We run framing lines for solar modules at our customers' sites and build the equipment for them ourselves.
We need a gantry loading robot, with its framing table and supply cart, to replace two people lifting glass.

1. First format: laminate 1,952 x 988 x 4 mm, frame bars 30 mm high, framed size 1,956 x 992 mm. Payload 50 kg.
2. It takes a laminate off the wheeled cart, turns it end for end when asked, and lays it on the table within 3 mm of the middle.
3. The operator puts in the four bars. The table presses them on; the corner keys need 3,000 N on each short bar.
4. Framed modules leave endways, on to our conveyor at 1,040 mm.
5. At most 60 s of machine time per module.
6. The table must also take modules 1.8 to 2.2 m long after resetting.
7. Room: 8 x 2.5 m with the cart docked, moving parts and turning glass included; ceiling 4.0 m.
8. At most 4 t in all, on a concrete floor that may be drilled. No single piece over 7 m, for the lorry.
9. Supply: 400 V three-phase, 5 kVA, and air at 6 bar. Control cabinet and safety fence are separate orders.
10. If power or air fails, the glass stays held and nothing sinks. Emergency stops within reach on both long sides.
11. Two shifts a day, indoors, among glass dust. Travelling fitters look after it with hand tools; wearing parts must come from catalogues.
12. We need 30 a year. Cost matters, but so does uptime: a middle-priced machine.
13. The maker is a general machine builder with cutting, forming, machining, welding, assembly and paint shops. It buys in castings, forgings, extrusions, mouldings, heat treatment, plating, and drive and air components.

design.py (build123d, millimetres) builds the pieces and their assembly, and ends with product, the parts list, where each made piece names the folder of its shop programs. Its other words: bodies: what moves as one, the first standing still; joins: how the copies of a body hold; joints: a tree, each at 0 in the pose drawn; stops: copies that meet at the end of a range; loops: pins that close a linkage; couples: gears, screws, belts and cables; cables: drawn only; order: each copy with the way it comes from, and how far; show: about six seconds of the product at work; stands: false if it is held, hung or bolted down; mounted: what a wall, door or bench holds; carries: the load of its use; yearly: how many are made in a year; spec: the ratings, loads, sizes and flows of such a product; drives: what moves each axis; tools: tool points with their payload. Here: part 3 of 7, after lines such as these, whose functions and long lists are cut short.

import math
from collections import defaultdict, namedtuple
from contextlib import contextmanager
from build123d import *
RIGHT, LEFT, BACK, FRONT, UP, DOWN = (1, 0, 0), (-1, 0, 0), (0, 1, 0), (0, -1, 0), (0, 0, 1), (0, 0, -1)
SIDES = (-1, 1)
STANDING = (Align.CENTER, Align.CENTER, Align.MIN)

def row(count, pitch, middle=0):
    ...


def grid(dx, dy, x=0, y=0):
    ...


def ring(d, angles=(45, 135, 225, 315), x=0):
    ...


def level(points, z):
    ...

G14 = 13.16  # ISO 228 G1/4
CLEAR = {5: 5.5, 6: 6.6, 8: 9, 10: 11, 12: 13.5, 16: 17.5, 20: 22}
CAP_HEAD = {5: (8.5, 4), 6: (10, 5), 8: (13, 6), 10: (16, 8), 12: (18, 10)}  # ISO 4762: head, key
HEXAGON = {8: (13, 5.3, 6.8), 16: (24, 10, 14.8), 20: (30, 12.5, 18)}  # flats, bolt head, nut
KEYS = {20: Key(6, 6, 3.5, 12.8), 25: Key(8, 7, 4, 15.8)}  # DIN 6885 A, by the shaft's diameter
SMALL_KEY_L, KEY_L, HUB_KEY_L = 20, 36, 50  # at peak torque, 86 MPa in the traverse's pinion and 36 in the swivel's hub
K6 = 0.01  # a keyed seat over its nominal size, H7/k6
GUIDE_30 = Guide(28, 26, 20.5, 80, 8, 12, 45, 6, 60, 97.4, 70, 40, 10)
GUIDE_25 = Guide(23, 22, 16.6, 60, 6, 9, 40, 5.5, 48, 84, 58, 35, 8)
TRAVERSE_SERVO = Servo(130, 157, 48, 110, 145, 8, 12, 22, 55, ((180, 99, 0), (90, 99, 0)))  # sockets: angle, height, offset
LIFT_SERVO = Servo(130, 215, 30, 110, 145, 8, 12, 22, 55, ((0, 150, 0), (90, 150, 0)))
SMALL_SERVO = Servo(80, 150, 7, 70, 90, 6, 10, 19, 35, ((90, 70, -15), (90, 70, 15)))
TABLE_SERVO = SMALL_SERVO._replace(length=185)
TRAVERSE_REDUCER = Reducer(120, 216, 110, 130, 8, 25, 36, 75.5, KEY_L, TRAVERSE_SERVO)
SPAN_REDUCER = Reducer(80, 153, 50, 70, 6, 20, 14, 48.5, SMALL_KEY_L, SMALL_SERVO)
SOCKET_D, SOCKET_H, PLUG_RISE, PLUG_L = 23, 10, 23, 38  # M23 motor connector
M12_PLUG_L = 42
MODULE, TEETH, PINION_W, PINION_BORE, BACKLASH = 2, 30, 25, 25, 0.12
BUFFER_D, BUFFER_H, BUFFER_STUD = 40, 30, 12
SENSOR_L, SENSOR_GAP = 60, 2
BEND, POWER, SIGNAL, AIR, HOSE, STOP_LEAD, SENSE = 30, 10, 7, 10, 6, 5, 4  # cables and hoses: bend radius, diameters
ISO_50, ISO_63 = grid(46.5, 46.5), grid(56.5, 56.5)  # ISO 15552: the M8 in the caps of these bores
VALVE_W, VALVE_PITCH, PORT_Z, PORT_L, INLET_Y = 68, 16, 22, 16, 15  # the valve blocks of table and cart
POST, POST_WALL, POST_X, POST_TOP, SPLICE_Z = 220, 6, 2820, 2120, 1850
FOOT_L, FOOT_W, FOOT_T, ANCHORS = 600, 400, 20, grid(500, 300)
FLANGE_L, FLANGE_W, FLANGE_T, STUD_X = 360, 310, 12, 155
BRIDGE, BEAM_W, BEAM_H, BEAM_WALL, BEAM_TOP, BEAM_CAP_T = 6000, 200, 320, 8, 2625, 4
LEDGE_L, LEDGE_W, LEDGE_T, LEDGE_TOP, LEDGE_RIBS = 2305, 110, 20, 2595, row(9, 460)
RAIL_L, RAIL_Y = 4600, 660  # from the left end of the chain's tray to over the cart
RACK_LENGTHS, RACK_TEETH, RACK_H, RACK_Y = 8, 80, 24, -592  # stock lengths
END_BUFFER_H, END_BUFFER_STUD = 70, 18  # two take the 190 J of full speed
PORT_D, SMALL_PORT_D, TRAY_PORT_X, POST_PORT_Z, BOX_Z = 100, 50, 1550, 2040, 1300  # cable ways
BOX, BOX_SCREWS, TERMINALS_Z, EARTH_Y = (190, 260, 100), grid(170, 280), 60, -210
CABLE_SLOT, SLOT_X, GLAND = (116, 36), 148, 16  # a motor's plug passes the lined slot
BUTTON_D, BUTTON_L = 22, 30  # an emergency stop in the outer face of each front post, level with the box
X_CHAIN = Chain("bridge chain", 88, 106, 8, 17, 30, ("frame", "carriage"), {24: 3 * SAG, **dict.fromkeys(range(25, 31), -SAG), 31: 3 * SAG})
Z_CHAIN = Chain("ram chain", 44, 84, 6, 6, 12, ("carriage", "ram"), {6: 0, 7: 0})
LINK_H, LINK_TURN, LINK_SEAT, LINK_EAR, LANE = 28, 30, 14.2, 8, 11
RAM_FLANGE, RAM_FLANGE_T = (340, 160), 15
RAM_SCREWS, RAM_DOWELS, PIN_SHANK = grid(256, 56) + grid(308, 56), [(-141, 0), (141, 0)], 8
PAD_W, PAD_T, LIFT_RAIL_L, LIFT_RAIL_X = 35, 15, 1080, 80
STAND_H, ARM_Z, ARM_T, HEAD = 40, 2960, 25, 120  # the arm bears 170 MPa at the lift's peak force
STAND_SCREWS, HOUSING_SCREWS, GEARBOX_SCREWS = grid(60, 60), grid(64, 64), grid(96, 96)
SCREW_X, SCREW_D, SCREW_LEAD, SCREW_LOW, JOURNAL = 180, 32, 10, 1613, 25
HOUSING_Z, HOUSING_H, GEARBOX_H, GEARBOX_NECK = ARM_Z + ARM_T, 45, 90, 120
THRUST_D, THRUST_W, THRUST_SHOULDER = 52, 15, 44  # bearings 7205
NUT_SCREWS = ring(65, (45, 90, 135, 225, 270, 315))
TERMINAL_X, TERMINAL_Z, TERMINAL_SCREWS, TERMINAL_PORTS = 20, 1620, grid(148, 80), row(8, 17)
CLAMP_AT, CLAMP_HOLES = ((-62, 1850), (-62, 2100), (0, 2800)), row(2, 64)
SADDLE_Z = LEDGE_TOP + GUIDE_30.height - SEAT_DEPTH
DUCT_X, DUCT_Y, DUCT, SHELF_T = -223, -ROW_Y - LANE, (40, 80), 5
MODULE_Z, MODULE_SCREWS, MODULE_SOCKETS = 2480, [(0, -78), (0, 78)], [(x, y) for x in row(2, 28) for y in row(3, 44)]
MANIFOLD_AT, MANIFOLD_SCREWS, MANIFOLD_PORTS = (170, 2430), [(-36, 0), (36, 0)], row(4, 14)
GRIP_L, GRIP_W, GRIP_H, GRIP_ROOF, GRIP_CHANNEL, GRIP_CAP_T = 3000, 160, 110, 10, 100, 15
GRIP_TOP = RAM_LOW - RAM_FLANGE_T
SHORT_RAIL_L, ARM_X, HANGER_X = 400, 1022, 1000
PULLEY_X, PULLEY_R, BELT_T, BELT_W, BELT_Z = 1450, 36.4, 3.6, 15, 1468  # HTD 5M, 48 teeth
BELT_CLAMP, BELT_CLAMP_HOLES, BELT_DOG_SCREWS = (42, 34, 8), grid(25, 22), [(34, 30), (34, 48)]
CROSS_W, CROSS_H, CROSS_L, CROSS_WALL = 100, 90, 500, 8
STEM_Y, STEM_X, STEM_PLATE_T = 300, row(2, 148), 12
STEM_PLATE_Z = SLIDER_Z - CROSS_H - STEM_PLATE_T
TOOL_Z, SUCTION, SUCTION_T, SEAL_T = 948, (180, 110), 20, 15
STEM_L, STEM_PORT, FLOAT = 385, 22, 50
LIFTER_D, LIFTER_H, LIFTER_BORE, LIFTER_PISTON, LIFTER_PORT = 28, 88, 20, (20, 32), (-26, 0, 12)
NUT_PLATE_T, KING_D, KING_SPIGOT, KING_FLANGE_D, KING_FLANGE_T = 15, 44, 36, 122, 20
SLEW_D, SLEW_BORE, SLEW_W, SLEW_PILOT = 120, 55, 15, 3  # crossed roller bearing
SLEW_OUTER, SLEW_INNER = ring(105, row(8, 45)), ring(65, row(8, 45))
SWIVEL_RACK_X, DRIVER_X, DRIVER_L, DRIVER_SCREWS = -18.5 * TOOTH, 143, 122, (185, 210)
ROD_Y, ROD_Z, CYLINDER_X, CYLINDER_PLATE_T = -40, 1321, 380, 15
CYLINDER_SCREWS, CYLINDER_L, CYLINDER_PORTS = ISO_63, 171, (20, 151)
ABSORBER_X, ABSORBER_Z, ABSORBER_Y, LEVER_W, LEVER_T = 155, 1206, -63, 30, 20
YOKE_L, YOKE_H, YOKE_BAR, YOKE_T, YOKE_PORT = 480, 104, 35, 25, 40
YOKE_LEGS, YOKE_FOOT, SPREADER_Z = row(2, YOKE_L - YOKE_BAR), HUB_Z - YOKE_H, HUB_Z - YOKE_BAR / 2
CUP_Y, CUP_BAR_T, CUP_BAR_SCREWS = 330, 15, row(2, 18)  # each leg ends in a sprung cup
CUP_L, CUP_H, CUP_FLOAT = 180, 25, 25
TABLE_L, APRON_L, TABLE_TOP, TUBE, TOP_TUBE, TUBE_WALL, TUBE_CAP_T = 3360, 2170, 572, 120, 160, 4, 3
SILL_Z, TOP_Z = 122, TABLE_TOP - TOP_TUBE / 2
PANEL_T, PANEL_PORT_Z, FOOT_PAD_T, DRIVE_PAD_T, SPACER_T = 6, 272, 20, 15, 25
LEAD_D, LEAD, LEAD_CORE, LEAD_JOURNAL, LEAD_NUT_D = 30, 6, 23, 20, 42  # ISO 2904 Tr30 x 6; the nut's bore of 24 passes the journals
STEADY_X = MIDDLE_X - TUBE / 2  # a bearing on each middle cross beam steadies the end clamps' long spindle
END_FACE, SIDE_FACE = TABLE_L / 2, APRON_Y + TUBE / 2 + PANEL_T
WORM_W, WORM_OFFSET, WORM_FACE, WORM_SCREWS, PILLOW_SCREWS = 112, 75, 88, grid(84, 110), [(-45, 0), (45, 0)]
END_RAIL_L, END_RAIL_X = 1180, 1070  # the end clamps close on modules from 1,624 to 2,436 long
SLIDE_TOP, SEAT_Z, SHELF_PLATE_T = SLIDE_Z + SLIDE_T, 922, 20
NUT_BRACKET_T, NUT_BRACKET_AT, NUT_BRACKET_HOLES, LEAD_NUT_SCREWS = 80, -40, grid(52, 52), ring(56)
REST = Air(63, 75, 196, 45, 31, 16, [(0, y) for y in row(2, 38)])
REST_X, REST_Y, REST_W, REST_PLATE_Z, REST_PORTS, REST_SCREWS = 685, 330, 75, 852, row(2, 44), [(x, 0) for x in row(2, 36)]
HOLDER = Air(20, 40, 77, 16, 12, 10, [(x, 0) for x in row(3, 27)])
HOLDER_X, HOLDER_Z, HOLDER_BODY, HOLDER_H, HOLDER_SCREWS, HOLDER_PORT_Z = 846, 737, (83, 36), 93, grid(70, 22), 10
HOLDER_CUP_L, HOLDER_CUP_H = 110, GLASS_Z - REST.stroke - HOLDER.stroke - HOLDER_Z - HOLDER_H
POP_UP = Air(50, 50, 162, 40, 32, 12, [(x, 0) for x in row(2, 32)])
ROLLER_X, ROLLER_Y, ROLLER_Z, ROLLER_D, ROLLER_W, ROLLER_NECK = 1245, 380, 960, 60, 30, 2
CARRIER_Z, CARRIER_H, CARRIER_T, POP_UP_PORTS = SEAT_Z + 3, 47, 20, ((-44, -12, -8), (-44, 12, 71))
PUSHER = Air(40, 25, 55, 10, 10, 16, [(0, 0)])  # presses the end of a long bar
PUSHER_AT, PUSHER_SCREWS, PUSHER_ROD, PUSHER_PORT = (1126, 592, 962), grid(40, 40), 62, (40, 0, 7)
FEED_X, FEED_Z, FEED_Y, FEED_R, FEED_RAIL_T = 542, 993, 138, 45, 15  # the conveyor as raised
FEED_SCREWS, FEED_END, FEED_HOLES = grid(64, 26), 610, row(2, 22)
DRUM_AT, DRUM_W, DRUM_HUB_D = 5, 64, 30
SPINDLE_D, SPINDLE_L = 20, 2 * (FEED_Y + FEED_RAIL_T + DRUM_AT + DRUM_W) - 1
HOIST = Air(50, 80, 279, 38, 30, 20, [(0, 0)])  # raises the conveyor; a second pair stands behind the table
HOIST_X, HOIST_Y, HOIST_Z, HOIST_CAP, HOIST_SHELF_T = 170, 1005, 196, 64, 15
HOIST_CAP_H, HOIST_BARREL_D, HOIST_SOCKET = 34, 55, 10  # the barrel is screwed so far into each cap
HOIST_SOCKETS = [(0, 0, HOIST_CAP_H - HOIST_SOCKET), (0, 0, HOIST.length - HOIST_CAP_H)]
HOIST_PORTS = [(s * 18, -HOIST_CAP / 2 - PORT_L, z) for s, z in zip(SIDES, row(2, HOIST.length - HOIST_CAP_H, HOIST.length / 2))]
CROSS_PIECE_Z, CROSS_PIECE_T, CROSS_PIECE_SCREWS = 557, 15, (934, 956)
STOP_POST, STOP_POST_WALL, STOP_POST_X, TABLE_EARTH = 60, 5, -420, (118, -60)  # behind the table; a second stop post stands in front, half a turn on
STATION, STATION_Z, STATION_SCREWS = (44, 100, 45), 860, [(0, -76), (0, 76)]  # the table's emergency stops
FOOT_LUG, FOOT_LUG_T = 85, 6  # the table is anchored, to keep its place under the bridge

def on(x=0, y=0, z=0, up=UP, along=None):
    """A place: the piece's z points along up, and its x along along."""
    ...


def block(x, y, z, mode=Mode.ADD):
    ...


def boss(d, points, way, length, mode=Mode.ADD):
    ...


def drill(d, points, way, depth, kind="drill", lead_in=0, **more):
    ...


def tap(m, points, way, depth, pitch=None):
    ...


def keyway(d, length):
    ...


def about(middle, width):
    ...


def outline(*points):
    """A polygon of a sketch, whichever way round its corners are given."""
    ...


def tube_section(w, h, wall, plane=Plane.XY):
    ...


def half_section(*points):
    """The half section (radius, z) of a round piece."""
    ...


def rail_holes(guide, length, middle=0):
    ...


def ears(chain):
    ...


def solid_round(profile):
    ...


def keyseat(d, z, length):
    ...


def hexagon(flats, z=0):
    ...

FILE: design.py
def make_bolt(m, length):
    with BuildPart() as bolt:
        extrude(hexagon(HEXAGON[m][0]), HEXAGON[m][1])
        boss(m, [(0, 0, 0)], DOWN, length)
    return bolt.part


def make_coach_screw():
    return make_bolt(8, 80)


def make_stud(m, length):
    with BuildPart() as stud:
        boss(m, [(0, 0, 0)], DOWN, length)
    return stud.part


def make_nut(m):
    with BuildPart() as nut:
        extrude(hexagon(HEXAGON[m][0]), HEXAGON[m][2])
        Hole(m / 2)
    return nut.part


def make_washer(d=16, t=1.6, hole=8.4):
    with BuildPart() as washer:
        Cylinder(d / 2, t, align=STANDING)
        Hole(hole / 2)
    return washer.part


def make_seat_washer():
    return make_washer(20, 2, 10.5)


def make_wide_washer():
    return make_washer(24, 2)


def make_dowel():
    with BuildPart() as dowel:
        revolve(solid_round([(4, 0), (5, 1), (5, 39), (4, 40)]))
    return dowel.part


def make_diamond_pin():
    """Its head is relieved along the line to the round dowel, so that it only clocks; a nut draws the head down on the nut plate."""
    top = NUT_PLATE_T + GRIP_ROOF + RAM_FLANGE_T
    with BuildPart() as pin:
        revolve(solid_round([(3, -10), (PIN_SHANK / 2, -9), (PIN_SHANK / 2, NUT_PLATE_T), (5, NUT_PLATE_T), (5, top - 1), (4, top)]))
        with BuildSketch(Plane.XY.offset(NUT_PLATE_T)):
            Circle(8)
            Polygon((4, 0), (0, 7), (-4, 0), (0, -7), align=None, mode=Mode.SUBTRACT)
        extrude(amount=top, mode=Mode.SUBTRACT)
    return pin.part


def make_key(shaft=PINION_BORE, length=KEY_L):
    with BuildPart() as key:
        extrude(keyseat(shaft, 0, length), KEYS[shaft].height)
    return key.part


def make_small_key():
    return make_key(SPAN_REDUCER.shaft, SMALL_KEY_L)


def make_hub_key():
    return make_key(PINION_BORE, HUB_KEY_L)


def make_anchor():
    """Resin anchor M20 with washer and nut, as far as it stands above the floor."""
    with BuildPart() as anchor:  # its 170 mm in the floor are left off
        Cylinder(10, FOOT_T + 35, align=STANDING)
        boss(37, [(0, 0, FOOT_T)], UP, 3)
        extrude(hexagon(30, FOOT_T + 3), 18)
    return anchor.part


def grommet(wall, d=PORT_D):
    r = d / 2
    with BuildPart() as rubber:
        revolve(half_section((r - 3, 3), (r + 6, 3), (r + 6, 0), (r, 0), (r, -wall), (r + 6, -wall), (r + 6, -wall - 3), (r - 3, -wall - 3)))
    return rubber.part


def make_post_grommet():
    return grommet(POST_WALL)


def make_beam_grommet():
    return grommet(BEAM_WALL)


def make_small_grommet():
    return grommet(PANEL_T, SMALL_PORT_D)


def make_cable_gland():
    with BuildPart() as gland:
        revolve(solid_round([(GLAND / 2, -BEAM_WALL), (GLAND / 2, 18), (5, 21)]))
        extrude(hexagon(20), 4)
        extrude(hexagon(20, 9), 7)  # cap nut
        Hole(STOP_LEAD / 2)
    return gland.part


def rail_section(guide, play=0):
    w, n, h = guide.rail_w / 2 + play, guide.waist / 2 + play, guide.rail_h
    half = [(w, 0), (w, 0.45 * h), (n, 0.58 * h), (n, 0.68 * h), (w, 0.8 * h), (w, h + play)]
    with BuildSketch(Plane.YZ) as section:
        outline(*half, *[(-y, z) for y, z in half[::-1]])
    return section.sketch


def profile_rail(guide, length):
    with BuildPart() as rail:
        extrude(rail_section(guide), length / 2, both=True)
        with Locations(*[(x, 0, guide.rail_h) for x in rail_holes(guide, length)]):
            CounterBoreHole(guide.screw / 2 + 0.5, CAP_HEAD[guide.screw][0] / 2 + 0.5, guide.sink)
    return rail.part


def ball_block(guide):
    with BuildPart() as runner:
        block(about(0, guide.steel), about(0, guide.width), (guide.gap, guide.height))
        block(about(0, guide.length), about(0, guide.width - 2), (guide.gap, guide.height - 2))  # end caps with wipers
        boss(6, [(guide.length / 2, 0, guide.height - 8)], RIGHT, 8)  # grease nipple
        extrude(rail_section(guide, 0.15), guide.length / 2, both=True, mode=Mode.SUBTRACT)
        tap(guide.screw, level(grid(guide.holes, guide.holes), guide.height), DOWN, guide.deep)
    return runner.part


def make_bridge_rail():
    return profile_rail(GUIDE_30, RAIL_L)


def make_lift_rail():
    return profile_rail(GUIDE_25, LIFT_RAIL_L)


def make_short_rail():
    return profile_rail(GUIDE_25, SHORT_RAIL_L)


def make_end_rail():
    return profile_rail(GUIDE_25, END_RAIL_L)


def make_large_block():
    return ball_block(GUIDE_30)


def make_small_block():
    return ball_block(GUIDE_25)


def make_buffer(d=BUFFER_D, height=BUFFER_H, m=8, stud=BUFFER_STUD):
    with BuildPart() as buffer:
        revolve(solid_round([(m / 2, -stud), (m / 2, 0), (d / 2, 0), (d / 2, height - 4), (d / 2 - 4, height)]))
    return buffer.part


def make_end_buffer():
    return make_buffer(END_BUFFER_H, END_BUFFER_H, 12, END_BUFFER_STUD)


def make_sensor_nut():
    with BuildPart() as nut:
        extrude(hexagon(17), 4)
        Hole(6)
    return nut.part


def make_limit_switch():
    with BuildPart() as switch:
        Cylinder(6, SENSOR_L, align=STANDING)
    return switch.part


def servo_section(servo, size, z):
    with BuildSketch(Plane.XY.offset(z)) as section:
        Rectangle(size, size)
        with Locations(*grid(servo.frame, servo.frame)):  # flutes that let a key reach the flange's screws
            RectangleRounded(0.38 * servo.frame, 0.38 * servo.frame, servo.screw, mode=Mode.SUBTRACT)
    return section.sketch


def socket_places(servo):
    return [Rot(0, 0, angle) * on(servo.frame / 2, y, z, RIGHT) for angle, z, y in servo.sockets]


def servo_case(servo):
    with BuildPart() as case:
        with BuildSketch():
            RectangleRounded(servo.frame, servo.frame, servo.screw)
            with Locations(*ring(servo.circle)):
                Circle(CLEAR[servo.screw] / 2, mode=Mode.SUBTRACT)
        extrude(amount=servo.flange)
        extrude(servo_section(servo, servo.frame - 3, servo.flange), servo.length - servo.flange)
        for low, high in ((servo.flange, 28), (30, servo.length - 14), (servo.length - 12, servo.length)):  # shields and stator pack
            extrude(servo_section(servo, servo.frame, low), high - low)
        revolve(solid_round([(30, servo.length), (30, servo.length + servo.cap - 4), (26, servo.length + servo.cap)]))  # encoder
        boss(servo.spigot - 0.04, [(0, 0, 0)], DOWN, 3)
        with Locations(*socket_places(servo)):
            Cylinder(SOCKET_D / 2, SOCKET_H, align=STANDING)
        boss(servo.shaft + 0.1, [(0, 0, -3)], UP, servo.length, Mode.SUBTRACT)
        boss(0.55 * servo.frame, [(0, 0, 25)], UP, servo.length - 50, Mode.SUBTRACT)
    return case.part


def keyed(d, z, play=0):
    """A shaft's section with its key of 6."""
    with BuildSketch(Plane.XY.offset(z)) as section:
        Circle(d / 2 + play)
        Rectangle(d / 2 + 2.5 + play, 6 + 2 * play, align=(Align.MIN, Align.CENTER))
    return section.sketch


def servo_rotor(servo):
    r, pack = servo.shaft / 2, 0.275 * servo.frame - 0.6
    with BuildPart() as rotor:
        revolve(solid_round([(r, -8), (r, 25.1), (pack, 25.1), (pack, servo.length - 25.1), (r, servo.length - 25.1), (r, servo.length - 5)]))
        extrude(keyed(servo.shaft, -8), 8 - servo.shaft_l)
    return rotor.part


def make_traverse_motor():
    return servo_case(TRAVERSE_SERVO)


def make_traverse_rotor():
    return servo_rotor(TRAVERSE_SERVO)


def make_lift_motor():
    return servo_case(LIFT_SERVO)


def make_lift_rotor():
    return servo_rotor(LIFT_SERVO)


def make_span_motor():
    return servo_case(SMALL_SERVO)


def make_span_rotor():
    return servo_rotor(SMALL_SERVO)


def make_table_motor():
    return servo_case(TABLE_SERVO)


def make_table_rotor():
    return servo_rotor(TABLE_SERVO)

def make_power_plug():
    with BuildPart() as plug:
        revolve(solid_round([(14, 0), (14, SOCKET_H), (12, SOCKET_H + 2), (12, PLUG_RISE + 10), (9, PLUG_RISE + 13)]))
        boss(20, [(0, 0, PLUG_RISE)], RIGHT, PLUG_L)
        boss(SOCKET_D, [(0, 0, 0)], UP, SOCKET_H, Mode.SUBTRACT)
    return plug.part


def make_encoder_plug():
    return make_power_plug()


def make_sensor_plug():
    with BuildPart() as plug:
        revolve(half_section((6, 0), (7.5, 0), (7.5, 28), (5, M12_PLUG_L), (0, M12_PLUG_L), (0, 8), (6, 8)))
    return plug.part


def motor_face(servo, place):
    """The recess and tapped holes by which a gearbox takes its motor."""
    with Locations(place * Rot(180, 0, 0)):
        Cylinder(servo.spigot / 2, 4, align=STANDING, mode=Mode.SUBTRACT)
        with Locations(*ring(servo.circle)):
            Cylinder(servo.screw / 2, 2 * servo.screw, align=STANDING, mode=Mode.SUBTRACT)


def reducer_case(unit):
    f, length, hub, gears = unit.frame, unit.length, unit.shaft / 2 + 5, unit.length / 3
    with BuildPart() as case:
        Cylinder(f / 2 - 2, length, align=STANDING)
        for size, z, height in ((f, 0, 20), (unit.servo.frame, length, -0.3 * length)):
            with BuildSketch(Plane.XY.offset(z)):
                RectangleRounded(size, size, unit.screw)
            extrude(amount=height)
        boss(unit.spigot - 0.04, [(0, 0, 0)], DOWN, 4)
        revolve(solid_round([(hub + 0.05, -4), (hub + 0.05, gears - 15), (0.4 * f, gears - 15), (0.4 * f, gears + 22), (16.05, gears + 22), (16.05, length - 50),
                             (24, length - 50), (24, length - 12), (16.05, length - 12), (16.05, length)]), mode=Mode.SUBTRACT)
        motor_face(unit.servo, Pos(0, 0, length))
        tap(unit.screw, level(ring(unit.circle), 0), UP, 17)
    return case.part


def reducer_input(unit):
    """The hub for the motor's shaft, with the sun wheel."""
    length, gears, sun = unit.length, unit.length / 3, 0.044 * unit.frame
    with BuildPart() as shaft:
        revolve(solid_round([(sun, gears + 0.5), (sun, gears + 23), (16, gears + 23), (16, length - 49.9), (23, length - 49.9), (23, length - 12.1), (16, length - 12.1), (16, length - 7)]))
        extrude(keyed(unit.servo.shaft, length, 0.02), -unit.servo.shaft_l - 1, mode=Mode.SUBTRACT)
    return shaft.part


def key_z(unit):
    return unit.key / 2 + 2 - unit.reach


def reducer_output(unit):
    """The shaft with its carrier and three planets."""
    r, hub, gears, f = (unit.shaft + K6) / 2, unit.shaft / 2 + 5, unit.length / 3, unit.frame
    with BuildPart() as shaft:
        revolve(solid_round([(r - 0.8, -unit.reach), (r, 0.8 - unit.reach), (r, -unit.shoulder), (hub, -unit.shoulder), (hub, gears - 14.9), (0.36 * f, gears - 14.9), (0.36 * f, gears)]))
        boss(0.35 * f, level(ring(0.444 * f, (0, 120, 240)), gears), UP, 21.9)
        extrude(keyseat(unit.shaft, key_z(unit), unit.key), KEYS[unit.shaft].seat, mode=Mode.SUBTRACT)
        tap(8, [(0, 0, -unit.reach)], UP, 16)
    return shaft.part


def make_traverse_reducer():
    return reducer_case(TRAVERSE_REDUCER)


def make_traverse_sun():
    return reducer_input(TRAVERSE_REDUCER)


def make_traverse_carrier():
    return reducer_output(TRAVERSE_REDUCER)


def make_span_reducer():
    return reducer_case(SPAN_REDUCER)


def make_span_sun():
    return reducer_input(SPAN_REDUCER)


def make_span_carrier():
    return reducer_output(SPAN_REDUCER)


BEVEL_MOTOR = on(0, GEARBOX_NECK, GEARBOX_H / 2, BACK)


def make_bevel_gearbox():
    z = GEARBOX_H / 2
    with BuildPart() as case:
        with BuildSketch():
            RectangleRounded(HEAD, HEAD, 6)
        extrude(amount=GEARBOX_H)
        boss(70, [(0, 0, GEARBOX_H)], UP, 8)  # bearing cover
        boss(84, [(0, HEAD / 2, z)], BACK, GEARBOX_NECK - HEAD / 2)
        with BuildSketch(Plane(BEVEL_MOTOR)):
            RectangleRounded(LIFT_SERVO.frame, LIFT_SERVO.frame, 8)
        extrude(amount=-20)
        revolve(solid_round([(16.05, 0), (16.05, 10), (38, 10), (38, 80), (16.05, 80), (16.05, GEARBOX_H)]), mode=Mode.SUBTRACT)
        boss(32.1, [(0, 0, z)], BACK, GEARBOX_NECK, Mode.SUBTRACT)
        boss(58, [(0, 0, z)], BACK, 40, Mode.SUBTRACT)
        boss(48, [(0, 70, z)], BACK, 38, Mode.SUBTRACT)
        motor_face(LIFT_SERVO, BEVEL_MOTOR)
        drill(CLEAR[8], level(GEARBOX_SCREWS, 0), UP, GEARBOX_H)
    return case.part


def make_bevel_output():
    with BuildPart() as wheel:
        revolve(solid_round([(16, 1), (16, 10.1), (27, 10.1), (27, 17.5), (16, 28.5), (16, GEARBOX_H - 0.1)]))
        extrude(keyed(20, 0, 0.02), 42, mode=Mode.SUBTRACT)
    return wheel.part


def make_bevel_input():
    apex = -GEARBOX_NECK
    with BuildPart() as wheel:
        revolve(solid_round([(17, apex + 17.5), (27, apex + 27.5), (27, apex + 35), (16, apex + 35), (16, -49.9), (23, -49.9), (23, -12.1), (16, -12.1), (16, -7)]))
        extrude(keyed(LIFT_SERVO.shaft, 0, 0.02), -LIFT_SERVO.shaft_l - 1, mode=Mode.SUBTRACT)
    return wheel.part


def make_ball_screw():
    low, r = SCREW_LOW - HOUSING_Z, SCREW_D / 2
    with BuildPart() as screw:
        revolve(solid_round([(r - 2, low), (r, low + 2), (r, 0), (JOURNAL / 2, 0), (JOURNAL / 2, HOUSING_H - 1), (JOURNAL / 2 - 1, HOUSING_H), (10, HOUSING_H), (10, HOUSING_H + 40)]))
        block((0, 12), about(0, 6), (HOUSING_H + 4, HOUSING_H + 36))  # key
    return screw.part


def make_ball_nut():
    with BuildPart() as nut:
        with BuildSketch():
            Circle(40)
            Rectangle(62, 80, mode=Mode.INTERSECT)
            with Locations(*NUT_SCREWS):
                Circle(CLEAR[8] / 2, mode=Mode.SUBTRACT)
        extrude(amount=12)
        Cylinder(25, 90, align=STANDING)
        Hole(SCREW_D / 2 + 0.1)
    return nut.part


def make_thrust_inner_ring():
    with BuildPart() as inner:
        revolve(half_section((JOURNAL / 2, 0), (17, 0), (17, 3), (21, 7.5), (17, 12), (17, THRUST_W), (JOURNAL / 2, THRUST_W)))
    return inner.part


def make_thrust_outer_ring():
    with BuildPart() as outer:
        revolve(half_section((THRUST_D / 2, 0), (21.5, 0), (21.5, 1), (17.1, 1), (17.1, 3), (21.1, 7.5), (17.1, 12), (17.1, 14), (21.5, 14), (21.5, THRUST_W), (THRUST_D / 2, THRUST_W)))
    return outer.part


def make_locknut():
    with BuildPart() as nut:
        with BuildSketch():
            Circle(19)
            Circle(JOURNAL / 2, mode=Mode.SUBTRACT)
            with PolarLocations(19, 4):
                Rectangle(4, 5, mode=Mode.SUBTRACT)
        extrude(amount=10)
    return nut.part


def chain_link(chain):
    """Pins on the inner cheeks at x = 0 snap into the eyes of the link before; crossbars above and below."""
    p, edge, wall = chain.pitch, chain.width / 2, 3.8
    with BuildPart() as link:
        for s in SIDES:
            for x, y in ((0.25 * p - 3, edge - 1.5 * wall - 0.2), (0.75 * p + 3, edge - wall / 2)):
                with BuildSketch(Plane.XZ.offset(-s * y)), Locations((x - math.copysign(1, p / 2 - x), 0)):
                    SlotCenterToCenter(p / 2 - 8, LINK_H)
                extrude(amount=wall / 2, both=True)
            block((LINK_H / 2 + 2, p - LINK_H / 2 - 2), (s * (edge - 2 * wall - 0.2), s * edge), about(0, LINK_H))
            boss(10, [(0, s * edge, 0)], (0, -s, 0), wall + 1)
            boss(10.2, [(p, s * edge, 0)], (0, -s, 0), wall, Mode.SUBTRACT)
            for x in row(round(p / 44), 44, p / 2):
                block(about(x, 12), about(0, 2 * (edge - wall - 1)), (s * LINK_H / 2, s * (LINK_H / 2 - 3)))
    return link.part


def end_link(chain):
    with BuildPart() as link:
        add(chain_link(chain))
        with Locations(*[(chain.pitch / 2, y, 0) for y in ears(chain)]):
            Box(12, 2 * LINK_EAR, 2 * LINK_SEAT)
            Hole(3)
        block(about(chain.pitch / 2, 12), about(0, chain.width), about(0, LINK_H))  # strain relief; its two jaws and their soft inserts are drawn as one
        boss(POWER + 0.2, [(chain.pitch / 2 - 6, y, 0) for y in row(chain.lanes, LANE)], RIGHT, 12, Mode.SUBTRACT)
    return link.part


def make_bridge_chain_link():
    return chain_link(X_CHAIN)


def make_bridge_chain_end():
    return end_link(X_CHAIN)


def make_ram_chain_link():
    return chain_link(Z_CHAIN)


def make_ram_chain_end():
    return end_link(Z_CHAIN)


def make_cable_clamp():
    with BuildPart() as clamp:  # without the soft insert that grips the cables
        Box(76, 16, 22, align=STANDING)
        Box(56, 16, 16, align=STANDING, mode=Mode.SUBTRACT)
        drill(CLEAR[5], [(x, 0, 0) for x in CLAMP_HOLES], UP, 22)
    return clamp.part


BOX_SOCKETS, STOP_LEAD_X = row(4, 40), 15
CART_OUTLETS = [(x, -BOX[1] / 2 + 2, 72) for x in row(2, 2 * INLET_Y)]  # a quick coupling and an M12 socket for the docked cart
TABLE_LEADS = {"stop": (-36, 0, STOP_LEAD), "front stop": (36, 0, STOP_LEAD), "end power": (-24, 0, POWER), "end signal": (-12, 0, SIGNAL), "side power": (0, 0, POWER), "side signal": (12, 0, SIGNAL),
               "rear fence": (-12, 20, STOP_LEAD), "feed": (4, 20, SIGNAL), "front fence": (20, 20, STOP_LEAD),
               "left air": (-30, -20, AIR), "left bus": (-18, -20, SIGNAL), "hoist air": (-6, -20, AIR), "hoist bus": (6, -20, SIGNAL), "right bus": (18, -20, SIGNAL), "right air": (30, -20, AIR)}


def connector_box(leads):
    """Sheet steel box with a terminal rail, sockets for the cabinet's cables and an air inlet. Its gland plate seals and grips each lead (x, y, diameter)."""
    w, h, depth = BOX
    with BuildPart() as box:
        with BuildSketch():
            RectangleRounded(w - 2, h - 2, 6)
        extrude(amount=depth - 18)
        with BuildSketch(Plane.XY.offset(depth)):  # lid
            RectangleRounded(w, h, 7)
        extrude(amount=-18)
        block(about(0, w - 2), about(0, h + 40), (0, 3))  # lugs
        block(about(0, w - 10), about(0, h - 10), (3, depth - 2), Mode.SUBTRACT)
        block(about(0, w - 6), about(0, 100), (TERMINALS_Z, TERMINALS_Z + 25))
        boss(28, [(x, -h / 2 + 2, 45) for x in BOX_SOCKETS], FRONT, 24)
        drill(PORT_D + 16, [(0, 0, 0)], UP, 3)
        with BuildSketch(Plane.XY.offset(3)):  # split gland plate
            RectangleRounded(PORT_D + 40, PORT_D + 40, 12)
            for x, y, d in leads:
                with Locations((x, y)):
                    Circle(d / 2 + 0.1, mode=Mode.SUBTRACT)
        extrude(amount=15)
        drill(CLEAR[6], level(BOX_SCREWS, 0), UP, 3)
    return box.part


def make_connector_box():
    sizes = (POWER, SIGNAL, SIGNAL, AIR, SIGNAL, POWER, POWER, SIGNAL)
    with BuildPart() as box:
        add(connector_box([(0, y, d) for y, d in zip(row(X_CHAIN.lanes, LANE), sizes)] + [(s * STOP_LEAD_X, 0, STOP_LEAD) for s in SIDES]))
        boss(16, CART_OUTLETS, FRONT, M12_PLUG_L)  # drawn with their plugs
    return box.part


def make_table_connector_box():
    return connector_box([(-x, z, d) for x, z, d in TABLE_LEADS.values()])


def make_stop_station():
    w, h, depth = STATION
    with BuildPart() as box:
        with BuildSketch():
            RectangleRounded(w, h, 5)
        extrude(amount=depth)
        block(about(0, 24), about(0, h + 68), (0, 3))  # lugs
        block(about(0, w - 6), about(0, h - 6), (3, depth - 3), Mode.SUBTRACT)
        boss(15, [(0, -h / 2, depth / 2)], FRONT, 16)  # gland
        drill(CLEAR[5], level(STATION_SCREWS, 0), UP, 3)
        drill(BUTTON_D, [(0, 0, depth)], DOWN, 3)
    return box.part


def make_earth_lug():
    with BuildPart() as lug:
        with BuildSketch(), Locations((0, 4)):
            SlotOverall(20, 12, rotation=90)
        extrude(amount=2)
        boss(7, [(0, 10, 4)], BACK, 12)
        Hole(3.2)
    return lug.part


def make_slot_liner():
    with BuildPart() as liner:
        for grow, height, mode in ((6, 2, Mode.ADD), (0, -FLANGE_T, Mode.ADD), (-4, FLANGE_T, Mode.SUBTRACT)):
            with BuildSketch():
                SlotOverall(CABLE_SLOT[0] + grow, CABLE_SLOT[1] + grow, rotation=90)
            extrude(amount=height, both=mode == Mode.SUBTRACT, mode=mode)
    return liner.part


def make_shelf_liner():
    with BuildPart() as liner:
        for grow, height, mode in ((2, 2, Mode.ADD), (-4, -SHELF_T, Mode.ADD), (-8, SHELF_T, Mode.SUBTRACT)):
            with BuildSketch():
                RectangleRounded(DUCT[0] + grow, DUCT[1] + grow, 3)
            extrude(amount=height, both=mode == Mode.SUBTRACT, mode=mode)
    return liner.part


def make_stop_button():
    with BuildPart() as button:
        revolve(solid_round([(BUTTON_D / 2, -BUTTON_L), (BUTTON_D / 2, 0), (15, 0), (15, 12), (10, 14), (10, 20), (20, 22), (20, 29), (14, 34)]))
    return button.part


def make_input_module():
    with BuildPart() as module:
        with BuildSketch():
            RectangleRounded(60, 172, 8)
        extrude(amount=20)
        boss(12, level(MODULE_SOCKETS, 20), UP, 8)
        drill(CLEAR[5], level(MODULE_SCREWS, 0), UP, 20)
    return module.part


def make_grease_manifold():
    with BuildPart() as manifold:
        Box(90, 30, 20, align=STANDING)
        boss(9, [(x, 15, 10) for x in MANIFOLD_PORTS], BACK, 12)
        boss(6.5, [(0, 0, 20)], UP, 12)  # nipple
        drill(CLEAR[5], level(MANIFOLD_SCREWS, 0), UP, 20)
    return manifold.part


def make_rack_brush():
    """Wipes fluid grease on to the rack's teeth."""
    with BuildPart() as brush:
        revolve(solid_round([(G14 / 2, -6.5), (G14 / 2, 0), (7, 0), (7, SADDLE_Z - LEDGE_TOP - RACK_H - 0.5)]))
        extrude(hexagon(17), 6)
        Hole(1.5)
    return brush.part


TERMINAL_SOCKETS, TERMINAL_INLET, TERMINAL_OUT = [(x, 50, 35) for x in (44, 26, 8)], 60, 42
HANGER_PORTS, LIFTER_OUT = {-1: (1, 0), 1: (6, 7)}, 62


def make_valve_terminal():
    """Bus node, dump valve, two working valves, and ejectors with suction, blow-off and check valves and vacuum switches, on one base."""
    with BuildPart() as terminal:
        Box(160, 100, 20, align=STANDING)
        block(about(0, 136), about(0, 68), (20, 55))
        for x in TERMINAL_PORTS:
            block(about(x, 15), about(0, 64), (55, 70))
        boss(13, [(x, -34, TERMINAL_OUT) for x in TERMINAL_PORTS], FRONT, 16)
        boss(13, [(TERMINAL_PORTS[k], -32, LIFTER_OUT) for ports in HANGER_PORTS.values() for k in ports], FRONT, 18)
        block((-60, -12), (34, 50), (20, 55))  # dump valve
        boss(12, [(-36, 42, 55)], UP, 20)  # its silencer
        boss(8, [(TERMINAL_PORTS[0], 0, 70)], UP, 5)  # the lifters' hand vent
        block((0, 52), (34, 50), (20, 50))
        boss(12, TERMINAL_SOCKETS, BACK, 8)
        boss(15, [(TERMINAL_INLET, 34, 45)], BACK, 16)
        drill(CLEAR[5], level(TERMINAL_SCREWS, 0), UP, 20)
    return terminal.part


PULLEY = [(PULLEY_R + 6, 0), (PULLEY_R + 6, 2), (PULLEY_R, 2), (PULLEY_R, 21), (PULLEY_R + 6, 21), (PULLEY_R + 6, 23)]


def make_span_pulley():
    with BuildPart() as pulley:
        revolve(half_section((10, 0), *PULLEY, (20, 23), (20, 35), (10, 35)))
        keyway(SPAN_REDUCER.shaft, 35)
    return pulley.part


def make_idler_pulley():
    with BuildPart() as pulley:
        revolve(half_section((10.05, 0), *PULLEY, (10.05, 23)))
    return pulley.part


def axle(neck, width):
    """A stud M12 with two sealed ball bearings; the shoulder lies on z = 0."""
    end = neck + width
    with BuildPart() as stud:
        revolve(solid_round([(6, -12), (6, 0), (13, 0), (13, neck - 0.1), (10, neck - 0.1), (10, end + 0.1), (13, end + 0.1), (13, end + 4)]))
        extrude(hexagon(8, end + 4), -6, mode=Mode.SUBTRACT)
    return stud.part


def make_idler_axle():
    return axle(GRIP_TOP - BELT_Z - 19, 23)


def belt(centres, radius, t, width):
    with BuildPart() as loop:
        with BuildSketch():
            SlotCenterToCenter(centres, 2 * (radius + t))
            SlotCenterToCenter(centres, 2 * radius, mode=Mode.SUBTRACT)
        extrude(amount=width)
    return loop.part


def make_span_belt():
    return belt(2 * PULLEY_X, PULLEY_R, BELT_T, BELT_W)


def make_belt_clamp():
    with BuildPart() as plate:  # its eight teeth, and those of belt and pulleys, are left off
        Box(*BELT_CLAMP, align=STANDING)
        drill(CLEAR[5], level(BELT_CLAMP_HOLES, 0), UP, BELT_CLAMP[2])
    return plate.part


def tube_plug(w, h, wall):
    with BuildPart() as plug:
        with BuildSketch():
            RectangleRounded(w, h, 2 * wall)
        extrude(amount=4)
        extrude(tube_section(w - 2 * wall, h - 2 * wall, wall / 2), -14)
    return plug.part


def make_arm_plug():
    return tube_plug(CROSS_W, CROSS_H, CROSS_WALL)


def make_post_plug():
    return tube_plug(STOP_POST, STOP_POST, STOP_POST_WALL)


Compensator = namedtuple("Compensator", "thread rod sleeve stroke foot port")  # heights from the face that the sleeve is screwed down on
STEM_FOOT = TOOL_Z + SEAL_T + SUCTION_T - STEM_PLATE_Z - STEM_PLATE_T
PLATE_STEM = Compensator(20, 12, (-20, 36), FLOAT, STEM_FOOT, STEM_FOOT + STEM_L)
CUP_STEM = Compensator(16, 10, (-CUP_BAR_T, 25), CUP_FLOAT, TOOL_Z + CUP_H - YOKE_FOOT, YOKE_PORT)


def make_stem_sleeve(unit=PLATE_STEM):
    with BuildPart() as sleeve:
        boss(unit.thread, [(0, 0, unit.sleeve[0])], UP, unit.sleeve[1] - unit.sleeve[0])
        extrude(hexagon(unit.thread + 4), 8)
        Hole(unit.rod / 2 + 0.05)
    return sleeve.part


def make_stem(unit=PLATE_STEM):
    collar = unit.rod + 5
    with BuildPart() as stem:
        revolve(solid_round([(G14 / 2, unit.foot - 7), (G14 / 2, unit.foot), (unit.rod / 2, unit.foot), (unit.rod / 2, unit.sleeve[1]), (collar / 2, unit.sleeve[1]), (collar / 2, unit.port + 9)]))
        for z in (unit.foot, unit.sleeve[0] - unit.stroke - 6):
            boss(collar, [(0, 0, z)], UP, 6)
        boss(collar - 3, [(0, 0, unit.port)], FRONT, STEM_PORT)  # push-in elbow
        boss(6, [(0, 0, unit.foot - 7)], UP, unit.port - unit.foot + 11, Mode.SUBTRACT)
        boss(5, [(0, 0, unit.port)], FRONT, STEM_PORT, Mode.SUBTRACT)
    return stem.part


def make_cup_sleeve():
    return make_stem_sleeve(CUP_STEM)


def make_cup_stem():
    return make_stem(CUP_STEM)


def make_lifter_barrel():
    """Single-acting: vented, its sprung rod floats like the stem beside it; air draws the suction plate up clear of a module that is being turned."""
    low, high = LIFTER_PISTON
    with BuildPart() as barrel:
        revolve(solid_round([(10, -20), (10, 0), (LIFTER_D / 2, 0), (LIFTER_D / 2, LIFTER_H - 2), (LIFTER_D / 2 - 2, LIFTER_H)]))
        boss(12, [LIFTER_PORT], RIGHT, 16)
        revolve(solid_round([(6.05, -20), (6.05, 8), (8, 8), (8, low), (LIFTER_BORE / 2, low), (LIFTER_BORE / 2, high + FLOAT), (1.5, high + FLOAT), (1.5, LIFTER_H)]), mode=Mode.SUBTRACT)
        boss(4, [LIFTER_PORT], RIGHT, 22, Mode.SUBTRACT)
    return barrel.part


def make_lifter_rod():
    (low, high), r = LIFTER_PISTON, LIFTER_BORE / 2 - 0.05
    with BuildPart() as rod:
        revolve(solid_round([(G14 / 2, STEM_FOOT - 7), (G14 / 2, STEM_FOOT), (8.5, STEM_FOOT), (8.5, STEM_FOOT + 6), (6, STEM_FOOT + 6), (6, low), (r, low), (r, high)]))
    return rod.part


def make_slew_outer_ring():
    with BuildPart() as outer:
        revolve(half_section((SLEW_D / 2, 0), (42.6, 0), (42.6, 4), (46.1, 7.5), (42.6, 11), (42.6, SLEW_W), (SLEW_D / 2, SLEW_W)))
        drill(CLEAR[5], level(SLEW_OUTER, 0), UP, SLEW_W)
        drill(9.5, level(SLEW_OUTER, 0), UP, 5.4)
    return outer.part


def make_slew_inner_ring():
    with BuildPart() as inner:
        revolve(half_section((SLEW_BORE / 2, 0), (42.5, 0), (42.5, 4), (46, 7.5), (42.5, 11), (42.5, SLEW_W), (SLEW_BORE / 2, SLEW_W)))
        tap(5, level(SLEW_INNER, 0), UP, SLEW_W)
    return inner.part


REEDS = (45, 125)


def make_swivel_cylinder():
    """The front face lies on z = 0 and the rod points down; two exhaust throttles with push-in ports, and two reed switches, face +x."""
    with BuildPart() as barrel:
        for size, corner, z, length in ((75, 6, 0, 40), (72, 14, 40, CYLINDER_L - 80), (75, 6, CYLINDER_L - 40, 40)):
            with BuildSketch(Plane.XY.offset(z)):
                RectangleRounded(size, size, corner)
            extrude(amount=length)
        boss(45, [(0, 0, -8)], UP, CYLINDER_L + 12)
        boss(18, [(30, 0, z) for z in CYLINDER_PORTS], RIGHT, 25)
        boss(8, [(47, 0, z) for z in CYLINDER_PORTS], BACK, 20)  # the throttles' needles
        for z in REEDS:
            block((35, 41), about(15, 6), about(z, 26))
        boss(63, [(0, 0, 25)], UP, 120, Mode.SUBTRACT)
        boss(20.1, [(0, 0, -8)], UP, 80, Mode.SUBTRACT)
        boss(28, [(0, 0, 14)], UP, CYLINDER_L - 28, Mode.SUBTRACT)
        boss(6, [(0, 0, z) for z in CYLINDER_PORTS], RIGHT, 55, Mode.SUBTRACT)
        tap(8, level(CYLINDER_SCREWS, 0), UP, 18)
    return barrel.part


ROD_SHOULDER = DRIVER_X + DRIVER_L - CYLINDER_X


def make_swivel_piston():
    with BuildPart() as rod:
        revolve(solid_round([(8, ROD_SHOULDER - 24), (8, ROD_SHOULDER), (10, ROD_SHOULDER), (10, 28), (31.45, 28), (31.45, 48)]))
        extrude(hexagon(22, ROD_SHOULDER), 8)  # lock nut
    return rod.part


ABSORBER_NUT = -ABSORBER_Y + 10 - LEVER_W / 2


def make_shock_absorber():
    """Its stop collar lies on z = 0."""
    with BuildPart() as absorber:
        revolve(solid_round([(8, 0), (8, 10), (10, 10), (10, 85)]))
        extrude(hexagon(30, ABSORBER_NUT), 8)
    return absorber.part


def make_oval_cup():
    with BuildPart() as cup:
        with BuildSketch():
            SlotOverall(CUP_L - 10, YOKE_BAR - 10, rotation=90)
        extrude(amount=10 - CUP_H)
        for z, less in ((10 - CUP_H, 10), (-CUP_H, 0)):
            with BuildSketch(Plane.XY.offset(z)):
                SlotOverall(CUP_L - less, YOKE_BAR - less, rotation=90)
        loft()
        with BuildSketch(Plane.XY.offset(-CUP_H)):
            SlotOverall(CUP_L - 8, YOKE_BAR - 8, rotation=90)
        extrude(amount=4, mode=Mode.SUBTRACT)
        tap(G14, [(0, 0, 0)], DOWN, 10)
        Hole(2.5)
    return cup.part


def make_hose_fitting():
    with BuildPart() as fitting:
        revolve(solid_round([(G14 / 2, -6.5), (G14 / 2, 0), (7, 0), (7, 18)]))
        extrude(hexagon(17), 6)
        Hole(2.5)
    return fitting.part


TEE_L, TEE_BRANCH = 34, (0, 20, 16)


def make_hose_tee():
    with BuildPart() as tee:
        revolve(solid_round([(G14 / 2, -6.5), (G14 / 2, 0), (7, 0), (7, TEE_L)]))
        extrude(hexagon(17), 6)
        boss(12, [TEE_BRANCH], FRONT, TEE_BRANCH[1])
        boss(4, [TEE_BRANCH], FRONT, TEE_BRANCH[1], Mode.SUBTRACT)
        Hole(2.5)
    return tee.part


def make_levelling_foot():
    with BuildPart() as foot:
        revolve(solid_round([(40, 0), (40, 6), (14, 22), (8, 26), (8, 115)]))
        extrude(hexagon(24, SILL_Z - TUBE / 2 - FOOT_PAD_T), -8)  # lock nut
        with BuildSketch(), Locations((0, FOOT_LUG / 2)):
            SlotCenterToCenter(FOOT_LUG, 36, rotation=90)
        extrude(amount=FOOT_LUG_T)
        drill(CLEAR[12], [(0, FOOT_LUG, 0)], UP, FOOT_LUG_T)
    return foot.part


def make_table_anchor():
    with BuildPart() as anchor:  # as far as it stands above the floor
        Cylinder(6, FOOT_LUG_T + 18, align=STANDING)
        boss(24, [(0, 0, FOOT_LUG_T)], UP, 2.5)
        extrude(hexagon(18, FOOT_LUG_T + 2.5), 11)
    return anchor.part


WORM_MOTOR = on(-WORM_OFFSET, -WORM_FACE, WORM_W / 2, FRONT, LEFT)


def make_worm_gearbox():
    """The output's axis is z; the motor hangs below."""
    z = WORM_W / 2
    with BuildPart() as case:
        with BuildSketch() as side:
            outline((-120, -WORM_FACE), (90, -WORM_FACE), (90, 95), (-120, 95))
            fillet(side.vertices().sort_by_distance((90, -WORM_FACE))[0], 45)
            fillet(side.vertices().group_by(Axis.Y)[-1], 12)
        extrude(amount=WORM_W)
        for y in row(5, 26, 15):  # cooling ribs
            block((-120, -70), about(y, 12), (WORM_W - 6, WORM_W), Mode.SUBTRACT)
        boss(100, [(0, 0, WORM_W)], UP, 4)
        revolve(solid_round([(20.05, 0), (20.05, z - 16), (61, z - 16), (61, z + 16), (20.05, z + 16), (20.05, WORM_W)]), mode=Mode.SUBTRACT)
        boss(28.1, [(-WORM_OFFSET, -WORM_FACE, z)], BACK, 160, Mode.SUBTRACT)
        boss(34, [(-WORM_OFFSET, -35, z)], BACK, 70, Mode.SUBTRACT)
        motor_face(TABLE_SERVO, WORM_MOTOR)
        drill(CLEAR[8], level(WORM_SCREWS, 0), UP, WORM_W)
        drill(15, level(WORM_SCREWS, WORM_W), DOWN, 37)
    return case.part


def make_worm_wheel():
    z = WORM_W / 2
    with BuildPart() as wheel:
        revolve(solid_round([(20, 0), (20, z - 15.9), (58.5, z - 15.9), (58.5, z + 15.9), (20, z + 15.9), (20, WORM_W - 1)]))
        extrude(keyed(20, 0, 0.02), 70, mode=Mode.SUBTRACT)
    return wheel.part


def make_worm():
    with BuildPart() as worm:
        revolve(solid_round([(14, -159), (14, -WORM_FACE - 34.9), (16, -WORM_FACE - 34.9), (16, 34.9 - WORM_FACE), (14, 34.9 - WORM_FACE), (14, -7)]))
        extrude(keyed(TABLE_SERVO.shaft, 0, 0.02), -TABLE_SERVO.shaft_l - 1, mode=Mode.SUBTRACT)
    return worm.part


COUPLING_D, COUPLING_L, CROSS_PIN_D, CROSS_PIN_Z = 38, 70, 8, 19
INSERT_L = 33


def lead_screw(shoulder, end, steadied=False):
    """From the coupling at the table's middle outward: a cross hole, the thread between two shoulders of its core's size, and a key.
    A steadied screw has a longer inner journal with a key of its own, on which it floats in the steady bearing."""
    inner, seats = COUPLING_L / 2, [(shoulder, end)]
    if steadied:
        inner, seats = STEADY_X, seats + [(STEADY_X - DRIVE_PAD_T - INSERT_L, INSERT_L)]
    with BuildPart() as screw:
        boss(LEAD_JOURNAL, [(0, 0, 1)], UP, shoulder + end - 1)
        boss(LEAD_CORE, [(0, 0, inner)], UP, shoulder - inner)
        boss(LEAD_D, [(0, 0, inner + LEAD)], UP, shoulder - inner - 2 * LEAD)
        for start, length in seats:
            block((0, 11.6), about(0, 6), (start + 2, start + length - 2))
        drill(CROSS_PIN_D, [(-LEAD_JOURNAL / 2, 0, CROSS_PIN_Z)], RIGHT, LEAD_JOURNAL)
    return screw.part


def make_end_drive_screw():
    return lead_screw(END_FACE + DRIVE_PAD_T + SPACER_T, 65, steadied=True)


def make_end_tail_screw():
    return lead_screw(END_FACE + DRIVE_PAD_T + 2, INSERT_L, steadied=True)


def make_side_drive_screw():
    return lead_screw(SIDE_FACE + DRIVE_PAD_T + SPACER_T, 65)


def make_side_tail_screw():
    return lead_screw(SIDE_FACE + DRIVE_PAD_T + 2, INSERT_L)


def make_right_hand_nut():
    with BuildPart() as nut:
        revolve(half_section((LEAD_D / 2 + 0.1, -38), (LEAD_NUT_D / 2, -38), (LEAD_NUT_D / 2, 0), (35, 0), (35, 10), (LEAD_D / 2 + 0.1, 10)))
        drill(CLEAR[6], level(LEAD_NUT_SCREWS, 0), UP, 10)
    return nut.part


def make_left_hand_nut():
    return make_right_hand_nut()


def make_coupling():
    """Pinned to both screws, so that the two slides' forces cancel in the spindle and its bearings take no thrust."""
    with BuildPart() as sleeve:
        Cylinder(COUPLING_D / 2, COUPLING_L)
        Hole(LEAD_JOURNAL / 2 + 0.02)
        drill(CROSS_PIN_D, [(-COUPLING_D / 2, 0, s * CROSS_PIN_Z) for s in SIDES], RIGHT, COUPLING_D)
    return sleeve.part


def make_cross_pin():
    r = CROSS_PIN_D / 2
    with BuildPart() as pin:  # without its slit
        revolve(half_section((r - 1.5, -18), (r - 0.5, -18), (r, -16), (r, 16), (r - 0.5, 18), (r - 1.5, 18)))
    return pin.part


def make_flange_bearing():
    with BuildPart() as housing:
        with BuildSketch():
            SlotOverall(113, 26)
            Ellipse(48, 30)
        extrude(amount=11)
        Cylinder(29, 25.5, align=STANDING)
        revolve(solid_round([(15.1, 0), (15.1, 8), (20.1, 8), (20.1, 20), (15.1, 20), (15.1, 26)]), mode=Mode.SUBTRACT)
        drill(12, level(PILLOW_SCREWS, 0), UP, 11)
    return housing.part


def make_bearing_insert():
    with BuildPart() as insert:
        revolve(solid_round([(15, 2), (15, 8.1), (20, 8.1), (20, 19.9), (15, 19.9), (15, INSERT_L)]))
        extrude(keyed(20, 0, 0.02), INSERT_L, mode=Mode.SUBTRACT)
    return insert.part


FEED_MOTOR_X, FEED_MOTOR_LOW = 100, -236
FEED_GLAND = (FEED_MOTOR_X + 20, -190, -100)


def make_feed_motor():
    """Worm gear motor; its mounting face lies on z = 0, and the motor hangs beside the output."""
    with BuildPart() as case:
        with BuildSketch(), Locations((50, 0)):
            RectangleRounded(186, 88, 12)
        extrude(amount=-90)
        boss(86, [(FEED_MOTOR_X, -30, -45)], FRONT, -FEED_MOTOR_LOW - 30)
        block(about(FEED_MOTOR_X + 10, 50), about(-160, 60), (-112, -70))  # terminal box
        boss(14, [FEED_GLAND], FRONT, 18)
        boss(SIGNAL, [FEED_GLAND], FRONT, 18, Mode.SUBTRACT)
        revolve(solid_round([(15.05, -90), (15.05, -57), (36, -57), (36, -33), (15.05, -33), (15.05, -3), (16, -3), (16, 0)]), mode=Mode.SUBTRACT)
        tap(5, level(FEED_SCREWS, 0), DOWN, 18)
    return case.part


def make_feed_wheel():
    """The gear motor's worm wheel on its hollow shaft."""
    r = DRUM_HUB_D / 2
    with BuildPart() as wheel:
        revolve(solid_round([(r, -88), (r, -56.9), (35, -56.9), (35, -33.1), (r, -33.1), (r, -2)]))
        extrude(keyed(SPINDLE_D, 0, 0.02), -90, mode=Mode.SUBTRACT)
    return wheel.part


def make_feed_spindle():
    with BuildPart() as shaft:  # drawn with its key
        extrude(keyed(SPINDLE_D, 0), SPINDLE_L / 2, both=True)
        for s in SIDES:
            tap(8, [(0, 0, s * SPINDLE_L / 2)], (0, 0, -s), 16)
    return shaft.part


DRUM = [(FEED_R + 1.5, 0), (FEED_R + 1.5, 1.5), (FEED_R, 1.5), (FEED_R, DRUM_W - 1.5), (FEED_R + 1.5, DRUM_W - 1.5), (FEED_R + 1.5, DRUM_W)]  # its flanges track the belt, and stay under the glass


def make_drive_drum():
    with BuildPart() as drum:
        revolve(solid_round(DRUM))
        boss(DRUM_HUB_D, [(0, 0, 0)], DOWN, DRUM_AT + FEED_RAIL_T + 2)
        extrude(keyed(SPINDLE_D, 0, 0.02), DRUM_W, both=True, mode=Mode.SUBTRACT)
    return drum.part


def make_tail_drum():
    with BuildPart() as drum:
        revolve(solid_round(DRUM))
        Hole(10.05)
    return drum.part


def make_tail_axle():
    return axle(DRUM_AT, DRUM_W)


def make_feed_belt():
    return belt(2 * FEED_X, FEED_R, 2, DRUM_W - 4)


def make_grease_nipple():
    with BuildPart() as nipple:
        revolve(solid_round([(G14 / 2, -6.5), (G14 / 2, 0), (4, 6), (2.4, 11), (3.25, 13), (2, 16)]))
        extrude(hexagon(14), 5)
        Hole(1)
    return nipple.part


def air_way(d, *corners):
    """A drilled passage inside a bought unit."""
    for a, b in zip(map(Vector, corners), map(Vector, corners[1:])):
        way = (b - a).normalized()
        boss(d, [a - way * d / 4], tuple(way), (b - a).length + d / 2, Mode.SUBTRACT)
        d -= 0.2


def slab(w, d, corner, z, height):
    with BuildSketch(Plane.XY.offset(z)) as section:
        RectangleRounded(w, d, corner)
    extrude(section.sketch, height)


def chamber(air):
    boss(air.bore, [(0, 0, air.floor)], UP, air.piston + air.stroke, Mode.SUBTRACT)
    boss(air.rod + 0.1, level(air.rods, air.floor), UP, air.length, Mode.SUBTRACT)


def piston(air, top, out=0):
    """The piston, so far out, and its rods up to this height."""
    boss(air.bore - 0.1, [(0, 0, air.floor + out)], UP, air.piston)
    boss(air.rod, level(air.rods, air.floor + out), UP, top - air.floor - out)


def make_rest_cylinder():
    """Both ports lie in the base; a channel in a corner of the barrel leads to the head."""
    out, head = -REST_W / 2 - PORT_L, REST.floor + REST.piston + REST.stroke - 3
    with BuildPart() as barrel:
        slab(REST_W - 3, REST_W - 3, 14, 0, REST.length)
        for z in (0, REST.length - 36):
            slab(REST_W, REST_W, 6, z, 36)
        boss(16, [(out, y, PORT_Z) for y in REST_PORTS], RIGHT, PORT_L)
        chamber(REST)
        rise, fall = REST_PORTS
        air_way(4, (out, rise, PORT_Z), (0, rise, PORT_Z), (0, rise, REST.floor))
        air_way(4, (out, fall, PORT_Z), (-29, fall, PORT_Z), (-29, fall, head), (-15, fall, head))
        tap(8, level(ISO_63, 0), UP, 17)
    return barrel.part


REST_HEAD = REST_PLATE_Z - SLIDE_TOP


def make_rest_piston():
    with BuildPart() as rods:
        piston(REST, REST_HEAD)
        slab(66, 66, 6, REST_HEAD, -12)
        tap(8, level(REST_SCREWS, REST_HEAD), DOWN, 12)
    return rods.part


HOLDER_PORTS = [(x, -HOLDER_BODY[1] / 2 - 12, HOLDER_PORT_Z) for x in row(3, 15)]  # down, up and vacuum

def make_holder_cylinder():
    (width, depth), (fall, rise, vacuum), head = HOLDER_BODY, HOLDER_PORTS, HOLDER.floor + HOLDER.piston + HOLDER.stroke - 2
    with BuildPart() as body:
        slab(width, depth, 3, 0, HOLDER.length)
        for x, y in grid(48, depth):  # slots for reed switches
            block(about(x, 4), about(y, 8), (0, HOLDER.length), Mode.SUBTRACT)
        boss(9, HOLDER_PORTS, BACK, 12)
        chamber(HOLDER)
        air_way(3, rise, (0, 0, HOLDER_PORT_Z), (0, 0, HOLDER.floor))
        air_way(3, fall, (fall[0], 0, HOLDER_PORT_Z), (fall[0], 0, head), (-8, 0, head))
        air_way(3, vacuum, (vacuum[0], 0, HOLDER_PORT_Z), (*HOLDER.rods[2], HOLDER_PORT_Z), (*HOLDER.rods[2], HOLDER.floor))
        tap(6, level(HOLDER_SCREWS, 0), UP, 12)
    return body.part


def make_holder_piston():
    """The vacuum comes up one guide rod and through the plate."""
    with BuildPart() as rods:
        piston(HOLDER, HOLDER_H)
        slab(HOLDER_BODY[0] - 2, 30, 3, HOLDER_H, -12)
        air_way(3, (*HOLDER.rods[2], HOLDER.floor), (*HOLDER.rods[2], HOLDER_H - 8), (0, 0, HOLDER_H - 8))
        tap(6, [(0, 0, HOLDER_H)], DOWN, 10)
    return rods.part


def make_holder_cup():
    with BuildPart() as cup:
        for z, less in ((0, 14), (HOLDER_CUP_H, 0)):
            with BuildSketch(Plane.XY.offset(z)):
                SlotOverall(HOLDER_CUP_L - less, 40 - less)
        loft()
        with BuildSketch(Plane.XY.offset(HOLDER_CUP_H)):
            SlotOverall(HOLDER_CUP_L - 10, 30)
        extrude(amount=-4, mode=Mode.SUBTRACT)
        boss(6, [(0, 0, 0)], DOWN, 6)
        Hole(1.25)
    return cup.part


def make_pop_up_cylinder():
    """Its throttles sit in a block beside the head, and both ports point down."""
    (rise, fall), head = POP_UP_PORTS, POP_UP.floor + POP_UP.piston + POP_UP.stroke - 3
    with BuildPart() as barrel:
        slab(62, 62, 12, 0, POP_UP.length)
        for z in (0, POP_UP.length - 30):
            slab(65, 65, 5, z, 30)
        block((-55, -28), about(0, 44), (fall[2] + 14, POP_UP.length))
        block((-52, -28), about(rise[1], 16), (0, 22))
        boss(12, POP_UP_PORTS, UP, 15)
        chamber(POP_UP)
        air_way(4, rise, (*rise[:2], 12), (0, rise[1], 12), (0, rise[1], POP_UP.floor))
        air_way(4, fall, (*fall[:2], head), (-15, fall[1], head))
        tap(8, level(ISO_50, POP_UP.length), DOWN, 17)
    return barrel.part


POP_UP_Z = SEAT_Z - SHELF_PLATE_T - POP_UP.length


def make_pop_up_piston():
    with BuildPart() as rods:
        piston(POP_UP, CARRIER_Z - POP_UP_Z)
        tap(6, level(POP_UP.rods, CARRIER_Z - POP_UP_Z), DOWN, 15)
    return rods.part


def make_roller_axle():
    return axle(ROLLER_NECK, ROLLER_W)


def make_roller():
    r = ROLLER_D / 2
    with BuildPart() as roller:
        revolve(half_section((10.05, 0), (r - 2, 0), (r, 2), (r, ROLLER_W - 2), (r - 2, ROLLER_W), (10.05, ROLLER_W)))
    return roller.part


def make_pusher_cylinder():
    with BuildPart() as body:
        slab(52, 52, 5, 0, PUSHER.length)
        boss(11, [PUSHER_PORT], LEFT, PORT_L)
        chamber(PUSHER)
        air_way(3, PUSHER_PORT, (0, 0, PUSHER_PORT[2]), (0, 0, PUSHER.floor))
        boss(2, [(0, 0, PUSHER.length - 12)], RIGHT, 26, Mode.SUBTRACT)  # vents the spring's side
        tap(5, level(PUSHER_SCREWS, 0), UP, 12)
    return body.part


def make_pusher_piston():
    with BuildPart() as rod:
        piston(PUSHER, PUSHER_ROD)
        tap(8, [(0, 0, PUSHER_ROD)], DOWN, 16)
    return rod.part


def hoist_cap(end):
    x, _, z = port = HOIST_PORTS[end]
    slab(HOIST_CAP, HOIST_CAP, 8, z - HOIST_CAP_H / 2, HOIST_CAP_H)
    boss(12, [port], BACK, PORT_L)
    air_way(5, port, (x, 0, z), (x, 0, HOIST.length / 2))
    tap(HOIST_BARREL_D, [HOIST_SOCKETS[end]], UP, HOIST_SOCKET, pitch=1.5)


def make_hoist_base():
    with BuildPart() as base:
        hoist_cap(0)
        tap(8, level(ISO_50, 0), UP, 13)
    return base.part


def make_hoist_head():
    with BuildPart() as head:
        hoist_cap(1)
        chamber(HOIST)
    return head.part


def make_hoist_barrel():
    """A stop tube keeps the piston well back from the head, so that the rod bears side loads."""
    with BuildPart() as barrel:
        boss(HOIST_BARREL_D, HOIST_SOCKETS[:1], UP, HOIST.length - 2 * (HOIST_CAP_H - HOIST_SOCKET))
        chamber(HOIST)
        boss(HOIST.bore - 6, [(0, 0, 0)], UP, HOIST.length, Mode.SUBTRACT)
    return barrel.part


HOIST_SHOULDER, HOIST_THREAD = CROSS_PIECE_Z - HOIST_Z, 45


def make_hoist_piston():
    with BuildPart() as rod:
        piston(HOIST, HOIST_SHOULDER, HOIST.stroke)
        boss(16, [(0, 0, HOIST_SHOULDER)], UP, HOIST_THREAD)
    return rod.part


def valve_ports(ways):
    return row(ways, VALVE_PITCH)
